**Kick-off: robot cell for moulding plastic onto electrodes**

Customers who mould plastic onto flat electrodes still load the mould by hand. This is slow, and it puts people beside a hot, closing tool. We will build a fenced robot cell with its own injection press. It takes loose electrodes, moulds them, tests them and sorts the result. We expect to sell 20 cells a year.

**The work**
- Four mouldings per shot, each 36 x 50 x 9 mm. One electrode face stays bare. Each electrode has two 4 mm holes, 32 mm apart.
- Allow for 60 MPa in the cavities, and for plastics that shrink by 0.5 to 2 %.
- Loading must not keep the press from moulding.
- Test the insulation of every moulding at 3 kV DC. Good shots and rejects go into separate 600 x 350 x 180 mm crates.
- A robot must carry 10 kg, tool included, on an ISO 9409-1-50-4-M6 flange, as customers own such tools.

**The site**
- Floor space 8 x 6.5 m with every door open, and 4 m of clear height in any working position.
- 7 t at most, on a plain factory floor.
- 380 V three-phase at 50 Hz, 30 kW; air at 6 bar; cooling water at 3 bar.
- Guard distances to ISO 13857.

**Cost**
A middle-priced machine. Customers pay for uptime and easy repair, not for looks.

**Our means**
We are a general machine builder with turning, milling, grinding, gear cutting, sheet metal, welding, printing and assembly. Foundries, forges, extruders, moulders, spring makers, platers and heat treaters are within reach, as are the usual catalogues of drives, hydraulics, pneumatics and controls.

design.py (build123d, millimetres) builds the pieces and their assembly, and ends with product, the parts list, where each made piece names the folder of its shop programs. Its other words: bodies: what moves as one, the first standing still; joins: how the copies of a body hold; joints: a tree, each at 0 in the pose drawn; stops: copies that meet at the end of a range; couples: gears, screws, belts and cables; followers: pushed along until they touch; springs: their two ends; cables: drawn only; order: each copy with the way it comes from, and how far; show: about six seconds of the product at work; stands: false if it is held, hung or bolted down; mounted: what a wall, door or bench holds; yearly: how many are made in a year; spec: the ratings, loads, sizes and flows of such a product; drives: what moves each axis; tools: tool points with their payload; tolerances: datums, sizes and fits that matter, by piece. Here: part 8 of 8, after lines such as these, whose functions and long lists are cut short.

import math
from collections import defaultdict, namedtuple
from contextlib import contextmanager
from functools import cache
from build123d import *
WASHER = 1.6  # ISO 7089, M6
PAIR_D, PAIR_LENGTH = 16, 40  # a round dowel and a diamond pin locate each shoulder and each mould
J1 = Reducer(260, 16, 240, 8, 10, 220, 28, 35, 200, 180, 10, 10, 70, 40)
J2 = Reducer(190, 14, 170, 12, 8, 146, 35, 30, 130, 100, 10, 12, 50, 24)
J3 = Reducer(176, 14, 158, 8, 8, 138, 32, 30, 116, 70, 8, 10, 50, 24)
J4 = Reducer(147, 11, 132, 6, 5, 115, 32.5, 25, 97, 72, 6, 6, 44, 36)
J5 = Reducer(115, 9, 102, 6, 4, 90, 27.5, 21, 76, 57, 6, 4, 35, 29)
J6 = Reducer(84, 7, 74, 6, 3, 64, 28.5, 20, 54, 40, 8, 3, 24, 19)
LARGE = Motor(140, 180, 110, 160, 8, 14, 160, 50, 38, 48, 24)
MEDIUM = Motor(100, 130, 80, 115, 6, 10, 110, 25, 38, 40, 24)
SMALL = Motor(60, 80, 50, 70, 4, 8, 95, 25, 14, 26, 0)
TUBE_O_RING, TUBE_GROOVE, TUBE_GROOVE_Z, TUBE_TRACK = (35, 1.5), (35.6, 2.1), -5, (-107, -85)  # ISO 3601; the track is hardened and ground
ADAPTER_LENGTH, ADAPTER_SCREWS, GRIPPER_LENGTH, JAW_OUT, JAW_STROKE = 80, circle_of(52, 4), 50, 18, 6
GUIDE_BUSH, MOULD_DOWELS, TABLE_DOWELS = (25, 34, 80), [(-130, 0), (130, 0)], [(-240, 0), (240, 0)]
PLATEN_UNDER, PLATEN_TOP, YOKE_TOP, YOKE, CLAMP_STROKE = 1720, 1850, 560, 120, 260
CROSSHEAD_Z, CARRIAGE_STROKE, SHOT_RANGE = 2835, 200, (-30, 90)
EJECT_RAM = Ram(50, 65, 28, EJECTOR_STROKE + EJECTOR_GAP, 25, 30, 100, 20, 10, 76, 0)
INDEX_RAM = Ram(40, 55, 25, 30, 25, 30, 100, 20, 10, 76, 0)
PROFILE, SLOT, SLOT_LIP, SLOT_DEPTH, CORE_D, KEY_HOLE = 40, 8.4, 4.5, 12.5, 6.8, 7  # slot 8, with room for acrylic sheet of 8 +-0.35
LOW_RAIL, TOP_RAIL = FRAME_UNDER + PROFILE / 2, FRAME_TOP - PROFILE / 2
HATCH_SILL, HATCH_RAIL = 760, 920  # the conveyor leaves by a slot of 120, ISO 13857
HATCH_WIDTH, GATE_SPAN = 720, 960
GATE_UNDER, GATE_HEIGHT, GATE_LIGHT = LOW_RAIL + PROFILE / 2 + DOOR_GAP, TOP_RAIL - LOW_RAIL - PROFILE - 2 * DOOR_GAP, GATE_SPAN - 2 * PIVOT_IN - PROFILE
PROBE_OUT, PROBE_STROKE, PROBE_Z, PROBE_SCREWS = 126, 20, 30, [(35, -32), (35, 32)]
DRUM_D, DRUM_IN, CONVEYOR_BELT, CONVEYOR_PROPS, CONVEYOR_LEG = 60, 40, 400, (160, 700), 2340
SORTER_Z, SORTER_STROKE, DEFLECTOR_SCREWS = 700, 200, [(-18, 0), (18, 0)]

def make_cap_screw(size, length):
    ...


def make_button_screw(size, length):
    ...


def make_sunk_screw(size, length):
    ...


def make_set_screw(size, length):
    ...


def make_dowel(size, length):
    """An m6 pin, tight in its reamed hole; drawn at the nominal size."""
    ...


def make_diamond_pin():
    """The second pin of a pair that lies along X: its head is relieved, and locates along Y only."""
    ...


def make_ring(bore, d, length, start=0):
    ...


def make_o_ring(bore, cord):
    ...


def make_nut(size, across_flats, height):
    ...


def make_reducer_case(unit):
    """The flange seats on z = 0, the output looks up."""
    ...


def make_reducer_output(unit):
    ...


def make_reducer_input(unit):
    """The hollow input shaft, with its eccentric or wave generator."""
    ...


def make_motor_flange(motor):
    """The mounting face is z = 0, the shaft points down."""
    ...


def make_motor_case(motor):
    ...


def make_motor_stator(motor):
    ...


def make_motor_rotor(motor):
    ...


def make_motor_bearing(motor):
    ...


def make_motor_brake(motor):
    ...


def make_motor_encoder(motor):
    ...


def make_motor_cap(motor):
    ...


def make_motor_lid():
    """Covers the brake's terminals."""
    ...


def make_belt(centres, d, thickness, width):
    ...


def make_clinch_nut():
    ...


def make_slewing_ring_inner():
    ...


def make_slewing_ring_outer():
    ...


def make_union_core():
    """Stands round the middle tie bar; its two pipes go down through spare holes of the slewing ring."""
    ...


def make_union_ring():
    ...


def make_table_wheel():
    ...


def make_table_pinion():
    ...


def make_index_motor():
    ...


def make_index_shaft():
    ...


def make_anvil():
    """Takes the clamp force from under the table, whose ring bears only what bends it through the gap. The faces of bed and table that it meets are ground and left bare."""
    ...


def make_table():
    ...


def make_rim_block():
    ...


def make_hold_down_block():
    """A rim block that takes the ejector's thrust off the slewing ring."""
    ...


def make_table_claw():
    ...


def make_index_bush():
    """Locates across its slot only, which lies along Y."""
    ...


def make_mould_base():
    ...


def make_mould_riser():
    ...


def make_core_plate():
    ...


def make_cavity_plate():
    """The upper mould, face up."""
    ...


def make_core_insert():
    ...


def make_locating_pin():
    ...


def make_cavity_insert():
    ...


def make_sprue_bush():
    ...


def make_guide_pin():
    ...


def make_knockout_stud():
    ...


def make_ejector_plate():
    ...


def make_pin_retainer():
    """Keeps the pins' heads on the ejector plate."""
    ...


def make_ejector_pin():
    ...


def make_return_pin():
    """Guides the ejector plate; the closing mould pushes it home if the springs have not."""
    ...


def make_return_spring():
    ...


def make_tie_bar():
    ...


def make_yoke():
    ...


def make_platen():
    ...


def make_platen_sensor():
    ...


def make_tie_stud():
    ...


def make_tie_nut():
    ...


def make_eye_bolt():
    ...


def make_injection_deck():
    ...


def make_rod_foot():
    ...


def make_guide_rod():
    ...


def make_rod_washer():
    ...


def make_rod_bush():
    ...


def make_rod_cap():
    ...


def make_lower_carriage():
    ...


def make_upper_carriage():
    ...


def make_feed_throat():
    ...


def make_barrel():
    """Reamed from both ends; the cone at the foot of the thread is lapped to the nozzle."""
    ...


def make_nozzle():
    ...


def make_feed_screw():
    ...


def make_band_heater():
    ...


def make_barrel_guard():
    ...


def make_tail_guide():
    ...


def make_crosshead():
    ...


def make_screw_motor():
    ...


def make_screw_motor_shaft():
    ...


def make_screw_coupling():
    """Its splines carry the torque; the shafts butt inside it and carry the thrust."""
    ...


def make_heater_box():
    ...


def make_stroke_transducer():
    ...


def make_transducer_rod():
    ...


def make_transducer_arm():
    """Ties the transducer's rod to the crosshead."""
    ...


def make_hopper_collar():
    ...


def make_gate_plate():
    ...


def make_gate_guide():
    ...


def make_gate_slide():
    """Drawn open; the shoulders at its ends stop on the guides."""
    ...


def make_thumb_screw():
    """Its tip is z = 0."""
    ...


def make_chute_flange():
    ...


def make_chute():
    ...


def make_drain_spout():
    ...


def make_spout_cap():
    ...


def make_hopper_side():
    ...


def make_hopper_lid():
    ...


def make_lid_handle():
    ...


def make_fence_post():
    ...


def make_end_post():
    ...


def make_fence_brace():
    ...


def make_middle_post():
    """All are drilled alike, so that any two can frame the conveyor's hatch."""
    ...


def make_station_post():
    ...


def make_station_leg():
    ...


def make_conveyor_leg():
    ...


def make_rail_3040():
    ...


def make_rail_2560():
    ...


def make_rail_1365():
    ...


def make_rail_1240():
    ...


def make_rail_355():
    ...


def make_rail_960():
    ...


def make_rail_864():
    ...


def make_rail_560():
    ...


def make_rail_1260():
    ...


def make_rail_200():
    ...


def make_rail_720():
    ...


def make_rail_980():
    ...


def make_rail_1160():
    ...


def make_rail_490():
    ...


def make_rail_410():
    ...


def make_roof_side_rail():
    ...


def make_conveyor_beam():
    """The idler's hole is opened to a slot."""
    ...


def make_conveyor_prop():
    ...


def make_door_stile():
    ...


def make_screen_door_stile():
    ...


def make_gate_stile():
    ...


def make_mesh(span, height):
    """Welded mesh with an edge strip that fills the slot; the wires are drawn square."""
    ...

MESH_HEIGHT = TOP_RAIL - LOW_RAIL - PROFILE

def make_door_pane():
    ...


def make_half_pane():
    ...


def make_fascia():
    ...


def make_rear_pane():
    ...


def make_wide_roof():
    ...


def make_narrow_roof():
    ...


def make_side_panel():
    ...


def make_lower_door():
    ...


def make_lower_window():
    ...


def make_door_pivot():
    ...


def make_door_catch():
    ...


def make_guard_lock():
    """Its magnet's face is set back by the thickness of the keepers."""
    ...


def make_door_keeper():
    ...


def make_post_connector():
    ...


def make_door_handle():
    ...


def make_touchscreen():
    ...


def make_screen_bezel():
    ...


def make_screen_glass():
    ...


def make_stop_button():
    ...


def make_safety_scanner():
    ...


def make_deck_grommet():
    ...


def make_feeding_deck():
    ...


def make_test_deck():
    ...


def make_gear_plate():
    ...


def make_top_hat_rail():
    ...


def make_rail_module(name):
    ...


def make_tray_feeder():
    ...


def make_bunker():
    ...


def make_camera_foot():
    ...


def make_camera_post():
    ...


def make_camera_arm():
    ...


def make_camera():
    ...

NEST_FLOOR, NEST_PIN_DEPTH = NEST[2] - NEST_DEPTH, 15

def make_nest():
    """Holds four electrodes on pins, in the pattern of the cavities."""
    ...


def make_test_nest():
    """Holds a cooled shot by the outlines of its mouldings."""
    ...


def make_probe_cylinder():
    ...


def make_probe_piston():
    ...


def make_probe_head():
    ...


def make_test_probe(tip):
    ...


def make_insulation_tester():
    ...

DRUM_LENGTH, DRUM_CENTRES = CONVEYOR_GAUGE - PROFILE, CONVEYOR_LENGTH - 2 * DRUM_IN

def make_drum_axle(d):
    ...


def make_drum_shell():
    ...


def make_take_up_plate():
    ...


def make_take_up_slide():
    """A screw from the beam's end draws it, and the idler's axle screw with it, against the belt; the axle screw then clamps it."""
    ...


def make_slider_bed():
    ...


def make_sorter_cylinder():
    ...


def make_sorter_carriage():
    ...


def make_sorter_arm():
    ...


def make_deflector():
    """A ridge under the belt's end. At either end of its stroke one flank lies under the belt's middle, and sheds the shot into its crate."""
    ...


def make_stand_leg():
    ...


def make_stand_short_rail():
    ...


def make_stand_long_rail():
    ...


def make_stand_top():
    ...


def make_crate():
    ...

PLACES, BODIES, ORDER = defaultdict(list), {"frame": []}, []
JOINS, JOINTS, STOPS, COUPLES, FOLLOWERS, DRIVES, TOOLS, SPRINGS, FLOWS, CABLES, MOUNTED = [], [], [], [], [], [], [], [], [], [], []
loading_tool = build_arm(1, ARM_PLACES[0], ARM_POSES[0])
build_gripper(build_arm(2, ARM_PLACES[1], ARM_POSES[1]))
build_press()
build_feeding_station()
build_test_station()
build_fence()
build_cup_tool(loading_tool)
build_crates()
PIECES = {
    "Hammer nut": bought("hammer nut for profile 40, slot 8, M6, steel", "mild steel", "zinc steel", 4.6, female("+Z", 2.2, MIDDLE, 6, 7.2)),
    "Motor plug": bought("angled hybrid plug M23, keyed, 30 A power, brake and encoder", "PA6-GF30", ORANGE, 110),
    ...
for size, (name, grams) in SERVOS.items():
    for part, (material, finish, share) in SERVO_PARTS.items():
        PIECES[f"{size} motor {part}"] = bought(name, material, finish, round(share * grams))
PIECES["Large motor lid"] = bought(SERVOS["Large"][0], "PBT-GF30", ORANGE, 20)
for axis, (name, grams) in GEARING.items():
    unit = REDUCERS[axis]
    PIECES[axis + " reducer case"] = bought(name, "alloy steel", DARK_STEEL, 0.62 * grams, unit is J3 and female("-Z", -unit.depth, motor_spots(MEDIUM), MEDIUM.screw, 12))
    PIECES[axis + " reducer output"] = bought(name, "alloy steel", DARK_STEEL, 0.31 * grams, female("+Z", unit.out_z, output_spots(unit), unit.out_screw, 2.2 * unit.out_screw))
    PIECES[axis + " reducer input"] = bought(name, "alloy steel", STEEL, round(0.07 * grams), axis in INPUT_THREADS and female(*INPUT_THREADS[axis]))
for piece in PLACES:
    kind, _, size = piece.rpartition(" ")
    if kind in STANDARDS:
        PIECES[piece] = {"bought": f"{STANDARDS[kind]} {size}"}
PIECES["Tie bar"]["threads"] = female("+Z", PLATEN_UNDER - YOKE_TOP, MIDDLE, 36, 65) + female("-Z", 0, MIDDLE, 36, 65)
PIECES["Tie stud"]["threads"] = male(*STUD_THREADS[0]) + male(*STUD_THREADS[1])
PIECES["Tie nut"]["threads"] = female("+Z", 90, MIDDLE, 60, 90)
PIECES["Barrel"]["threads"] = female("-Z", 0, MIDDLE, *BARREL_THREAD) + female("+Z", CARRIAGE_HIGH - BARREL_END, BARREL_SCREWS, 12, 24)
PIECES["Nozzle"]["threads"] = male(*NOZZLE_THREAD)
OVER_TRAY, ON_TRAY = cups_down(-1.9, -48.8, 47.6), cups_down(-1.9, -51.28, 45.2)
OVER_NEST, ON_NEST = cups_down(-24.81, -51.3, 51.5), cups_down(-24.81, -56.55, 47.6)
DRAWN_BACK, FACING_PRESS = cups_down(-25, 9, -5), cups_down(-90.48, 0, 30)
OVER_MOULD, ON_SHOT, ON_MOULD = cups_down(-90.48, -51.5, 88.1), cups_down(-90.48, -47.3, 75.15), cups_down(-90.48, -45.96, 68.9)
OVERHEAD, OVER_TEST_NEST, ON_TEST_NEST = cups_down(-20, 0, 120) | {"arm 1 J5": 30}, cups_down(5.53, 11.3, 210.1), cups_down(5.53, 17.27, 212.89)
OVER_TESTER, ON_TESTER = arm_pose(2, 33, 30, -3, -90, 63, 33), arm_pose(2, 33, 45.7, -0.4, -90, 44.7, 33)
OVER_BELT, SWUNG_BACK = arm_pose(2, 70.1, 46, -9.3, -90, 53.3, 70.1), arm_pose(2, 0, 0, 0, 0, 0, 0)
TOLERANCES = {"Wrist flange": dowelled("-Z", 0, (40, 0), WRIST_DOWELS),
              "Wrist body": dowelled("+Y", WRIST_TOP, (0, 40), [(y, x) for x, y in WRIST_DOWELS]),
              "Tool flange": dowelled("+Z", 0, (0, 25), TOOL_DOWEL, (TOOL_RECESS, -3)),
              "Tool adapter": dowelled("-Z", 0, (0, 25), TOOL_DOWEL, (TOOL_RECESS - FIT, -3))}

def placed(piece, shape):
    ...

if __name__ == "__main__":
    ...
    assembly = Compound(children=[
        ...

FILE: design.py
        *placed("Slewing ring inner", make_slewing_ring_inner()),  # Slewing ring inner
        *placed("Slewing ring outer", make_slewing_ring_outer()),  # Slewing ring outer
        *placed("Table wheel", make_table_wheel()),  # Table wheel
        *placed("Table pinion", make_table_pinion()),  # Table pinion
        *placed("Index motor", make_index_motor()),  # Index motor
        *placed("Index shaft", make_index_shaft()),  # Index shaft
        *placed("Anvil", make_anvil()),  # Anvil
        *placed("Table", make_table()),  # Table
        *placed("Index bush", make_index_bush()),  # Index bush
        *placed("Union core", make_union_core()),  # Union core
        *placed("Union ring", make_union_ring()),  # Union ring
        *placed("Rim block", make_rim_block()),  # Rim block
        *placed("Hold-down block", make_hold_down_block()),  # Hold-down block
        *placed("Table claw", make_table_claw()),  # Table claw
        *placed("Mould base", make_mould_base()),  # Mould base
        *placed("Mould riser", make_mould_riser()),  # Mould riser
        *placed("Core plate", make_core_plate()),  # Core plate
        *placed("Cavity plate", make_cavity_plate()),  # Cavity plate
        *placed("Core insert", make_core_insert()),  # Core insert
        *placed("Cavity insert", make_cavity_insert()),  # Cavity insert
        *placed("Sprue bush", make_sprue_bush()),  # Sprue bush
        *placed("Guide pin", make_guide_pin()),  # Guide pin
        *placed("Guide bush", make_ring(*GUIDE_BUSH)),  # Guide bush
        *placed("Knockout stud", make_knockout_stud()),  # Knockout stud
        *placed("Ejector plate", make_ejector_plate()),  # Ejector plate
        *placed("Pin retainer", make_pin_retainer()),  # Pin retainer
        *placed("Ejector pin", make_ejector_pin()),  # Ejector pin
        *placed("Return pin", make_return_pin()),  # Return pin
        *placed("Return spring", make_return_spring()),  # Return spring
        *placed("Locating pin", make_locating_pin()),  # Locating pin
        *placed("Tie bar", make_tie_bar()),  # Tie bar
        *placed("Yoke", make_yoke()),  # Yoke
        *placed("Tie bolt", make_cap_screw(36, 180)),  # Tie bolt
        *placed("Sunk tie bolt", make_sunk_screw(36, 190)),  # Sunk tie bolt
        *placed("Platen", make_platen()),  # Platen
        *placed("Platen sensor", make_platen_sensor()),  # Platen sensor
        *placed("Tie stud", make_tie_stud()),  # Tie stud
        *placed("Tie nut", make_tie_nut()),  # Tie nut
        *placed("Eye bolt", make_eye_bolt()),  # Eye bolt
        *placed("Injection deck", make_injection_deck()),  # Injection deck
        *placed("Rod foot", make_rod_foot()),  # Rod foot
        *placed("Guide rod", make_guide_rod()),  # Guide rod
        *placed("Rod washer", make_rod_washer()),  # Rod washer
        *placed("Rod bush", make_rod_bush()),  # Rod bush
        *placed("Rod cap", make_rod_cap()),  # Rod cap
        *placed("Lower carriage", make_lower_carriage()),  # Lower carriage
        *placed("Upper carriage", make_upper_carriage()),  # Upper carriage
        *placed("Feed throat", make_feed_throat()),  # Feed throat
        *placed("Barrel", make_barrel()),  # Barrel
        *placed("Nozzle", make_nozzle()),  # Nozzle
        *placed("Feed screw", make_feed_screw()),  # Feed screw
        *placed("Nozzle heater", make_ring(50, 58, 30)),  # Nozzle heater
        *placed("Band heater", make_band_heater()),  # Band heater
        *placed("Barrel guard", make_barrel_guard()),  # Barrel guard
        *placed("Tail guide", make_tail_guide()),  # Tail guide
        *placed("Crosshead", make_crosshead()),  # Crosshead
        *placed("Screw motor", make_screw_motor()),  # Screw motor
        *placed("Screw motor shaft", make_screw_motor_shaft()),  # Screw motor shaft
        *placed("Screw coupling", make_screw_coupling()),  # Screw coupling
        *placed("Heater box", make_heater_box()),  # Heater box
        *placed("Stroke transducer", make_stroke_transducer()),  # Stroke transducer
        *placed("Transducer rod", make_transducer_rod()),  # Transducer rod
        *placed("Transducer arm", make_transducer_arm()),  # Transducer arm
        *placed("Hopper collar", make_hopper_collar()),  # Hopper collar
        *placed("Gate plate", make_gate_plate()),  # Gate plate
        *placed("Gate guide", make_gate_guide()),  # Gate guide
        *placed("Gate slide", make_gate_slide()),  # Gate slide
        *placed("Thumb screw", make_thumb_screw()),  # Thumb screw
        *placed("Chute flange", make_chute_flange()),  # Chute flange
        *placed("Chute", make_chute()),  # Chute
        *placed("Drain spout", make_drain_spout()),  # Drain spout
        *placed("Spout cap", make_spout_cap()),  # Spout cap
        *placed("Hopper side", make_hopper_side()),  # Hopper side
        *placed("Hopper lid", make_hopper_lid()),  # Hopper lid
        *placed("Lid handle", make_lid_handle()),  # Lid handle
        *placed("Fence post", make_fence_post()),  # Fence post
        *placed("End post", make_end_post()),  # End post
        *placed("Fence brace", make_fence_brace()),  # Fence brace
        *placed("Middle post", make_middle_post()),  # Middle post
        *placed("Station post", make_station_post()),  # Station post
        *placed("Station leg", make_station_leg()),  # Station leg
        *placed("Conveyor leg", make_conveyor_leg()),  # Conveyor leg
        *placed("Rail 3040", make_rail_3040()),  # Rail 3040
        *placed("Rail 2560", make_rail_2560()),  # Rail 2560
        *placed("Rail 1365", make_rail_1365()),  # Rail 1365
        *placed("Rail 1240", make_rail_1240()),  # Rail 1240
        *placed("Rail 355", make_rail_355()),  # Rail 355
        *placed("Rail 960", make_rail_960()),  # Rail 960
        *placed("Rail 864", make_rail_864()),  # Rail 864
        *placed("Rail 560", make_rail_560()),  # Rail 560
        *placed("Rail 1260", make_rail_1260()),  # Rail 1260
        *placed("Rail 200", make_rail_200()),  # Rail 200
        *placed("Rail 720", make_rail_720()),  # Rail 720
        *placed("Rail 980", make_rail_980()),  # Rail 980
        *placed("Rail 1160", make_rail_1160()),  # Rail 1160
        *placed("Rail 490", make_rail_490()),  # Rail 490
        *placed("Rail 410", make_rail_410()),  # Rail 410
        *placed("Roof side rail", make_roof_side_rail()),  # Roof side rail
        *placed("Conveyor beam", make_conveyor_beam()),  # Conveyor beam
        *placed("Conveyor prop", make_conveyor_prop()),  # Conveyor prop
        *placed("Door stile", make_door_stile()),  # Door stile
        *placed("Screen door stile", make_screen_door_stile()),  # Screen door stile
        *placed("Gate stile", make_gate_stile()),  # Gate stile
        *placed("Mesh 1365", make_mesh(1365, MESH_HEIGHT)),  # Mesh 1365
        *placed("Mesh 355", make_mesh(355, MESH_HEIGHT)),  # Mesh 355
        *placed("Mesh 864", make_mesh(GATE_LIGHT, GATE_HEIGHT - 2 * PROFILE)),  # Mesh 864
        *placed("Mesh 560", make_mesh(560, MESH_HEIGHT)),  # Mesh 560
        *placed("Mesh 1260", make_mesh(1260, MESH_HEIGHT)),  # Mesh 1260
        *placed("Mesh 200", make_mesh(200, MESH_HEIGHT)),  # Mesh 200
        *placed("Mesh 720", make_mesh(720, TOP_RAIL - HATCH_RAIL - PROFILE)),  # Mesh 720
        *placed("Low mesh 720", make_mesh(HATCH_WIDTH, HATCH_SILL - LOW_RAIL - PROFILE)),  # Low mesh 720
        *placed("Mesh 980", make_mesh(980, MESH_HEIGHT)),  # Mesh 980
        *placed("Door pane", make_door_pane()),  # Door pane
        *placed("Half pane", make_half_pane()),  # Half pane
        *placed("Fascia", make_fascia()),  # Fascia
        *placed("Rear pane", make_rear_pane()),  # Rear pane
        *placed("Wide roof", make_wide_roof()),  # Wide roof
        *placed("Narrow roof", make_narrow_roof()),  # Narrow roof
        *placed("Side panel", make_side_panel()),  # Side panel
        *placed("Lower door", make_lower_door()),  # Lower door
        *placed("Lower window", make_lower_window()),  # Lower window
        *placed("Door pivot", make_door_pivot()),  # Door pivot
        *placed("Door catch", make_door_catch()),  # Door catch
        *placed("Guard lock", make_guard_lock()),  # Guard lock
        *placed("Door keeper", make_door_keeper()),  # Door keeper
        *placed("Post connector", make_post_connector()),  # Post connector
        *placed("Door handle", make_door_handle()),  # Door handle
        *placed("Touchscreen", make_touchscreen()),  # Touchscreen
        *placed("Screen bezel", make_screen_bezel()),  # Screen bezel
        *placed("Screen glass", make_screen_glass()),  # Screen glass
        *placed("Stop button", make_stop_button()),  # Stop button
        *placed("Safety scanner", make_safety_scanner()),  # Safety scanner
        *placed("Deck grommet", make_deck_grommet()),  # Deck grommet
        *placed("Feeding deck", make_feeding_deck()),  # Feeding deck
        *placed("Test deck", make_test_deck()),  # Test deck
        *placed("Gear plate", make_gear_plate()),  # Gear plate
        *placed("Top hat rail", make_top_hat_rail()),  # Top hat rail
        *placed("Earth terminal", make_rail_module("Earth terminal")),  # Earth terminal
        *placed("Contactor", make_rail_module("Contactor")),  # Contactor
        *placed("Power supply", make_rail_module("Power supply")),  # Power supply
        *placed("Safety relay", make_rail_module("Safety relay")),  # Safety relay
        *placed("Controller", make_rail_module("Controller")),  # Controller
        *placed("Air unit", make_rail_module("Air unit")),  # Air unit
        *placed("Valve bank", make_rail_module("Valve bank")),  # Valve bank
        *placed("Sorter valve", make_rail_module("Sorter valve")),  # Sorter valve
        *placed("Drive module", make_rail_module("Drive module")),  # Drive module
        *placed("Tray feeder", make_tray_feeder()),  # Tray feeder
        *placed("Bunker", make_bunker()),  # Bunker
        *placed("Camera foot", make_camera_foot()),  # Camera foot
        *placed("Camera post", make_camera_post()),  # Camera post
        *placed("Camera arm", make_camera_arm()),  # Camera arm
        *placed("Camera", make_camera()),  # Camera
        *placed("Nest", make_nest()),  # Nest
        *placed("Test nest", make_test_nest()),  # Test nest
        *placed("Probe cylinder", make_probe_cylinder()),  # Probe cylinder
        *placed("Probe piston", make_probe_piston()),  # Probe piston
        *placed("Probe head", make_probe_head()),  # Probe head
        *placed("Test probe", make_test_probe(44)),  # Test probe
        *placed("Return contact", make_test_probe(NEST_FLOOR + 1)),  # Return contact
        *placed("Insulation tester", make_insulation_tester()),  # Insulation tester
        *placed("Drum motor", make_drum_axle(50)),  # Drum motor
        *placed("Drum shell", make_drum_shell()),  # Drum shell
        *placed("Idler axle", make_drum_axle(26)),  # Idler axle
        *placed("Idler shell", make_drum_shell()),  # Idler shell
        *placed("Take-up plate", make_take_up_plate()),  # Take-up plate
        *placed("Take-up slide", make_take_up_slide()),  # Take-up slide
        *placed("Conveyor belt", make_belt(DRUM_CENTRES, DRUM_D, 2, CONVEYOR_BELT)),  # Conveyor belt
        *placed("Slider bed", make_slider_bed()),  # Slider bed
        *placed("Sorter cylinder", make_sorter_cylinder()),  # Sorter cylinder
        *placed("Sorter carriage", make_sorter_carriage()),  # Sorter carriage
        *placed("Sorter arm", make_sorter_arm()),  # Sorter arm
        *placed("Deflector", make_deflector()),  # Deflector
        *placed("Stand leg", make_stand_leg()),  # Stand leg
        *placed("Stand short rail", make_stand_short_rail()),  # Stand short rail
        *placed("Stand long rail", make_stand_long_rail()),  # Stand long rail
        *placed("Stand top", make_stand_top()),  # Stand top
        *placed("Red crate", make_crate()),  # Red crate
        *placed("Violet crate", make_crate()),  # Violet crate
        *placed("J1 reducer case", make_reducer_case(J1)),  # J1 reducer case
        *placed("J1 reducer output", make_reducer_output(J1)),  # J1 reducer output
        *placed("J1 reducer input", make_reducer_input(J1)),  # J1 reducer input
        *placed("Large motor flange", make_motor_flange(LARGE)),  # Large motor flange
        *placed("Large motor case", make_motor_case(LARGE)),  # Large motor case
        *placed("Large motor stator", make_motor_stator(LARGE)),  # Large motor stator
        *placed("Large motor brake", make_motor_brake(LARGE)),  # Large motor brake
        *placed("Large motor encoder", make_motor_encoder(LARGE)),  # Large motor encoder
        *placed("Large motor cap", make_motor_cap(LARGE)),  # Large motor cap
        *placed("Large motor lid", make_motor_lid()),  # Large motor lid
        *placed("Large motor bearing", make_motor_bearing(LARGE)),  # Large motor bearing
        *placed("Large motor rotor", make_motor_rotor(LARGE)),  # Large motor rotor
        *placed("J2 reducer case", make_reducer_case(J2)),  # J2 reducer case
        *placed("J2 reducer output", make_reducer_output(J2)),  # J2 reducer output
        *placed("J2 reducer input", make_reducer_input(J2)),  # J2 reducer input
        *placed("J3 reducer case", make_reducer_case(J3)),  # J3 reducer case
        *placed("J3 reducer output", make_reducer_output(J3)),  # J3 reducer output
        *placed("J3 reducer input", make_reducer_input(J3)),  # J3 reducer input
        *placed("Medium motor flange", make_motor_flange(MEDIUM)),  # Medium motor flange
        *placed("Medium motor case", make_motor_case(MEDIUM)),  # Medium motor case
        *placed("Medium motor stator", make_motor_stator(MEDIUM)),  # Medium motor stator
        *placed("Medium motor brake", make_motor_brake(MEDIUM)),  # Medium motor brake
        *placed("Medium motor encoder", make_motor_encoder(MEDIUM)),  # Medium motor encoder
        *placed("Medium motor cap", make_motor_cap(MEDIUM)),  # Medium motor cap
        *placed("Medium motor bearing", make_motor_bearing(MEDIUM)),  # Medium motor bearing
        *placed("Medium motor rotor", make_motor_rotor(MEDIUM)),  # Medium motor rotor
        *placed("J4 reducer case", make_reducer_case(J4)),  # J4 reducer case
        *placed("J4 reducer output", make_reducer_output(J4)),  # J4 reducer output
        *placed("J4 reducer input", make_reducer_input(J4)),  # J4 reducer input
        *placed("Small motor flange", make_motor_flange(SMALL)),  # Small motor flange
        *placed("Small motor case", make_motor_case(SMALL)),  # Small motor case
        *placed("Small motor stator", make_motor_stator(SMALL)),  # Small motor stator
        *placed("Small motor brake", make_motor_brake(SMALL)),  # Small motor brake
        *placed("Small motor encoder", make_motor_encoder(SMALL)),  # Small motor encoder
        *placed("Small motor cap", make_motor_cap(SMALL)),  # Small motor cap
        *placed("Small motor bearing", make_motor_bearing(SMALL)),  # Small motor bearing
        *placed("Small motor rotor", make_motor_rotor(SMALL)),  # Small motor rotor
        *placed("J5 reducer case", make_reducer_case(J5)),  # J5 reducer case
        *placed("J5 reducer output", make_reducer_output(J5)),  # J5 reducer output
        *placed("J5 reducer input", make_reducer_input(J5)),  # J5 reducer input
        *placed("J6 reducer case", make_reducer_case(J6)),  # J6 reducer case
        *placed("J6 reducer output", make_reducer_output(J6)),  # J6 reducer output
        *placed("J6 reducer input", make_reducer_input(J6)),  # J6 reducer input
        *placed("Button screw M4x12", make_button_screw(4, 12)),  # Button screw M4x12
        *placed("Button screw M6x12", make_button_screw(6, 12)),  # Button screw M6x12
        *placed("Button screw M6x16", make_button_screw(6, 16)),  # Button screw M6x16
        *placed("Button screw M8x20", make_button_screw(8, 20)),  # Button screw M8x20
        *placed("Button screw M8x55", make_button_screw(8, 55)),  # Button screw M8x55
        *placed("Cap screw M3x6", make_cap_screw(3, 6)),  # Cap screw M3x6
        *placed("Cap screw M3x16", make_cap_screw(3, 16)),  # Cap screw M3x16
        *placed("Cap screw M3x22", make_cap_screw(3, 22)),  # Cap screw M3x22
        *placed("Cap screw M4x14", make_cap_screw(4, 14)),  # Cap screw M4x14
        *placed("Cap screw M4x16", make_cap_screw(4, 16)),  # Cap screw M4x16
        *placed("Cap screw M4x20", make_cap_screw(4, 20)),  # Cap screw M4x20
        *placed("Cap screw M5x12", make_cap_screw(5, 12)),  # Cap screw M5x12
        *placed("Cap screw M5x20", make_cap_screw(5, 20)),  # Cap screw M5x20
        *placed("Cap screw M5x40", make_cap_screw(5, 40)),  # Cap screw M5x40
        *placed("Cap screw M5x80", make_cap_screw(5, 80)),  # Cap screw M5x80
        *placed("Cap screw M6x20", make_cap_screw(6, 20)),  # Cap screw M6x20
        *placed("Cap screw M6x25", make_cap_screw(6, 25)),  # Cap screw M6x25
        *placed("Cap screw M6x50", make_cap_screw(6, 50)),  # Cap screw M6x50
        *placed("Cap screw M8x30", make_cap_screw(8, 30)),  # Cap screw M8x30
        *placed("Cap screw M10x25", make_cap_screw(10, 25)),  # Cap screw M10x25
        *placed("Cap screw M10x35", make_cap_screw(10, 35)),  # Cap screw M10x35
        *placed("Cap screw M10x50", make_cap_screw(10, 50)),  # Cap screw M10x50
        *placed("Cap screw M12x40", make_cap_screw(12, 40)),  # Cap screw M12x40
        *placed("Cap screw M12x80", make_cap_screw(12, 80)),  # Cap screw M12x80
        *placed("Cap screw M12x180", make_cap_screw(12, 180)),  # Cap screw M12x180
        *placed("Cap screw M16x40", make_cap_screw(16, 40)),  # Cap screw M16x40
        *placed("Cap screw M16x70", make_cap_screw(16, 70)),  # Cap screw M16x70
        *placed("Cap screw M16x120", make_cap_screw(16, 120)),  # Cap screw M16x120
        *placed("Cap screw M20x70", make_cap_screw(20, 70)),  # Cap screw M20x70
        *placed("Dowel 6x12", make_dowel(6, 12)),  # Dowel 6x12
        *placed("Dowel 6x40", make_dowel(6, 40)),  # Dowel 6x40
        *placed("Dowel 8x70", make_dowel(8, 70)),  # Dowel 8x70
        *placed("Dowel 16x40", make_dowel(PAIR_D, PAIR_LENGTH)),  # Dowel 16x40
        *placed("Dowel 16x140", make_dowel(16, 140)),  # Dowel 16x140
        *placed("Diamond pin 16x40", make_diamond_pin()),  # Diamond pin 16x40
        *placed("Set screw M4x5", make_set_screw(4, 5)),  # Set screw M4x5
        *placed("Set screw M6x6", make_set_screw(6, 6)),  # Set screw M6x6
        *placed("Set screw M10x40", make_set_screw(10, 40)),  # Set screw M10x40
        *placed("Sunk screw M6x16", make_sunk_screw(6, 16)),  # Sunk screw M6x16
        *placed("Sunk screw M6x25", make_sunk_screw(6, 25)),  # Sunk screw M6x25
        *placed("Sunk screw M6x30", make_sunk_screw(6, 30)),  # Sunk screw M6x30
        *placed("Sunk screw M8x20", make_sunk_screw(8, 20)),  # Sunk screw M8x20
        *placed("Sunk screw M8x120", make_sunk_screw(8, 120)),  # Sunk screw M8x120
        *placed("Sunk screw M10x30", make_sunk_screw(10, 30)),  # Sunk screw M10x30
        *placed("Sunk screw M10x60", make_sunk_screw(10, 60)),  # Sunk screw M10x60
        *placed("Sunk screw M10x90", make_sunk_screw(10, 90)),  # Sunk screw M10x90
        *placed("Sunk screw M12x80", make_sunk_screw(12, 80)),  # Sunk screw M12x80
        *placed("Sunk screw M12x110", make_sunk_screw(12, 110)),  # Sunk screw M12x110
        *placed("Washer M6", make_ring(6.4, 12, WASHER)),  # Washer M6
        *placed("Nut M4", make_nut(4, 7, 3.2)),  # Nut M4
        *placed("Nut M10", make_nut(10, 16, 8.4)),  # Nut M10
        *placed("O-ring 35x1.5", make_o_ring(*TUBE_O_RING)),  # O-ring 35x1.5
        *placed("Clinch nut M6", make_clinch_nut()),  # Clinch nut M6
    ])

product = {
    "name": "Electrode loading cell for a vertical injection press",
    "yearly": 20,
    "pieces": PIECES,
    "bodies": BODIES,
    # Cap screws are 12.9, sunk and button screws 10.9, all with medium thread locker; on plastics they are tightened to 1 N m.
    "joins": JOINS,
    "joints": JOINTS,
    "stops": STOPS,
    "couples": COUPLES,
    "followers": FOLLOWERS,
    "springs": SPRINGS,
    "drives": DRIVES,
    "tools": TOOLS,
    "tolerances": TOLERANCES,
    # Rails. Press: 380 V 3~ 50 A from the works, by the 18 mm lead through the main switch outside the hood, to the press controller, which gives
    #   380 V 30 A (starter) to the pump motor by the 16 mm cable; 3 x 230 V 10 A (fused relays) and earth to the heater box by a 14 mm cable, with a 10 mm one for
    #   the six thermocouples, and on to the heaters by nickel leads in glass braid, for 400 C; 230 V 1 A to the cooler's fan; 400 V 12 A peak (servo amplifier), 24 V brake and encoder
    #   to the index motor by the 12 mm cable; 24 V 10 A to the valves and pressure sensors (10 mm), the stroke transducer and the platen sensor (7 mm)
    #   and the four end switches of index pin and ejector (5 mm): the table turns only with the pin down and the ejector back; the clamp closes and the
    #   ejector rises only with the pin up; an ejector that doesn't reach its forward switch in time is drawn back.
    #   Oil, 45 l/min, runs from the manifold by two hoses each: 175 bar to clamp and screw motor, and through reducing valves 160 bar to the shot cylinders,
    #   140 bar to the ejector, 45 bar to lift cylinders and index pin. It returns through the cooler; the 75 mm hose fills the clamp cylinder while it closes.
    #   Cooling water, 3 bar, 12 l/min, comes from the works to the water block, and goes by 10 mm hoses to feed throat, upper mould and the table's union.
    # Arms: each controller stands in a cabinet of its own and feeds the base socket with six amplifiers (200 V; J1, J2 40 A, J3 20 A, J4 to J6 10 A peak;
    #   peak torque takes 29, 26 and 13 A on J1 to J3), 24 V 3 A for the six brakes, 5 V 1 A for the six encoders, and the tool line (vacuum for arm 1, air for arm 2).
    #   Hybrid cables of 10 mm go to J1 and J2; a 10 mm power and brake cable, an 8 mm encoder cable and the 4 mm tool line to the junction in the elbow,
    #   from there 7 mm to J3, 6 mm to J4, 5 mm to J5 and J6. The backup board's 3.6 V cell of 2.6 Ah gives the encoders 0.1 mA for three years, by the 3 mm lead.
    # Stations: 380 V 6 A comes to the main switch on the feeder's back, and goes by 10 mm leads to the two sealed power supplies; all else in the cabinets is 24 V.
    #   Each gives 24 V 10 A straight to safety relay, guard locks and PLC, and through the contactor, whose coil the relay feeds, to drive module, air unit and valves.
    #   The drive module (2 x 6 A) runs tray feeder and bunker (6 mm) or the drum motor (4 mm); the PLC serves touchscreen (6 mm), camera (5 mm) and tester (6 mm).
    #   The tester puts 3 kV from each probe, on a moulding's wall, to the two return contacts under its bare electrode (3 mm leads); a shot passes only
    #   if current first flows from one contact of each pair to the other. The valve bank gives the probes 6 bar; the sorter's valve (4 mm) gets 2.5 bar from its regulator.
    #   The supply's earth goes to the earth terminal, which earths rail, plate and deck.
    # Stop circuit: five stop buttons (5 mm), the guard locks of doors and gate (4 mm) and three scanners (8 mm) open the safety relays of stations and press
    #   (linked by 8 mm leads), which drop the contactors, dump the air, and cut the tester, the amplifiers and the pump.
    "cables": CABLES,  # oil and air hoses are listed with them
    "order": ORDER,
    "stands": False,
    "mounted": MOUNTED,  # pedestals and fence feet are anchored; press, stations, conveyor and crate stand only stand on the floor
    "show": [{"move": {**OVER_TRAY, **OVER_TESTER, "clamp": 120, "injection": SHOT_RANGE[1], "screw": 720, "probe 1": PROBE_STROKE, "probe 2": PROBE_STROKE}, "seconds": 1.1},
             {"move": {**ON_TRAY, **ON_TESTER, "clamp": 163, "probe 1": 0, "probe 2": 0}, "seconds": 0.4},
             {"move": {**OVER_TRAY, **OVER_TESTER, "jaw 1": JAW_STROKE, "jaw 2": JAW_STROKE, "clamp": 206}, "seconds": 0.4},
             {"move": {**OVER_NEST, **OVER_BELT, "clamp": CLAMP_STROKE}, "seconds": 0.5},
             {"move": {**ON_NEST, "jaw 1": 0, "jaw 2": 0, "injection": 60}, "seconds": 0.3},
             {"move": {**OVER_NEST, "injection": 30, "conveyor drum": 100}, "seconds": 0.3},
             {"move": {**DRAWN_BACK, **SWUNG_BACK, "injection": SHOT_RANGE[0], "conveyor drum": 350}, "seconds": 0.7},
             {"move": {**FACING_PRESS, "carriage": 40, "conveyor drum": 600, "sorter": SORTER_STROKE / 2}, "seconds": 0.7},
             {"move": {**OVER_MOULD, "clamp": 195, "injection": 0, "screw": 1440}, "seconds": 0.6},
             {"move": {**ON_SHOT, "clamp": 163}, "seconds": 0.3},
             {"move": {**ON_MOULD, "clamp": 131}, "seconds": 0.3},
             {"move": {**OVER_MOULD, "clamp": 77}, "seconds": 0.5},
             {"move": {**FACING_PRESS, "clamp": 0, "index pin": INDEX_RAM.stroke}, "seconds": 0.7},
             {"move": {"table": 180}, "seconds": 2},
             {"move": {**OVER_MOULD, "index pin": 0}, "seconds": 0.6},
             {"move": {**ON_SHOT, "ejector": EJECT_RAM.stroke}, "seconds": 0.8},
             {"move": {**OVER_MOULD, "ejector": 50}, "seconds": 0.3},
             {"move": {**FACING_PRESS, "ejector": 0}, "seconds": 0.6},
             {"move": OVERHEAD, "seconds": 0.7},
             {"move": OVER_TEST_NEST, "seconds": 0.7},
             {"move": ON_TEST_NEST, "seconds": 0.3}],
    # Oil, air and vacuum run in bought hoses and units, and the melt from hopper to cavities; only the cooling water is listed as a flow
    "spec": {"grams": 5800000,  # an estimate: press 4.6 t, arms with pedestals 0.5 t, stations, conveyor and fence 0.7 t
             "volts": 380, "watts": 30000, "flows": FLOWS, "hot": {"Nozzle heater-1": 260, **{f"Band heater-{k}": 210 + 10 * k for k in range(1, 6)}}},
}
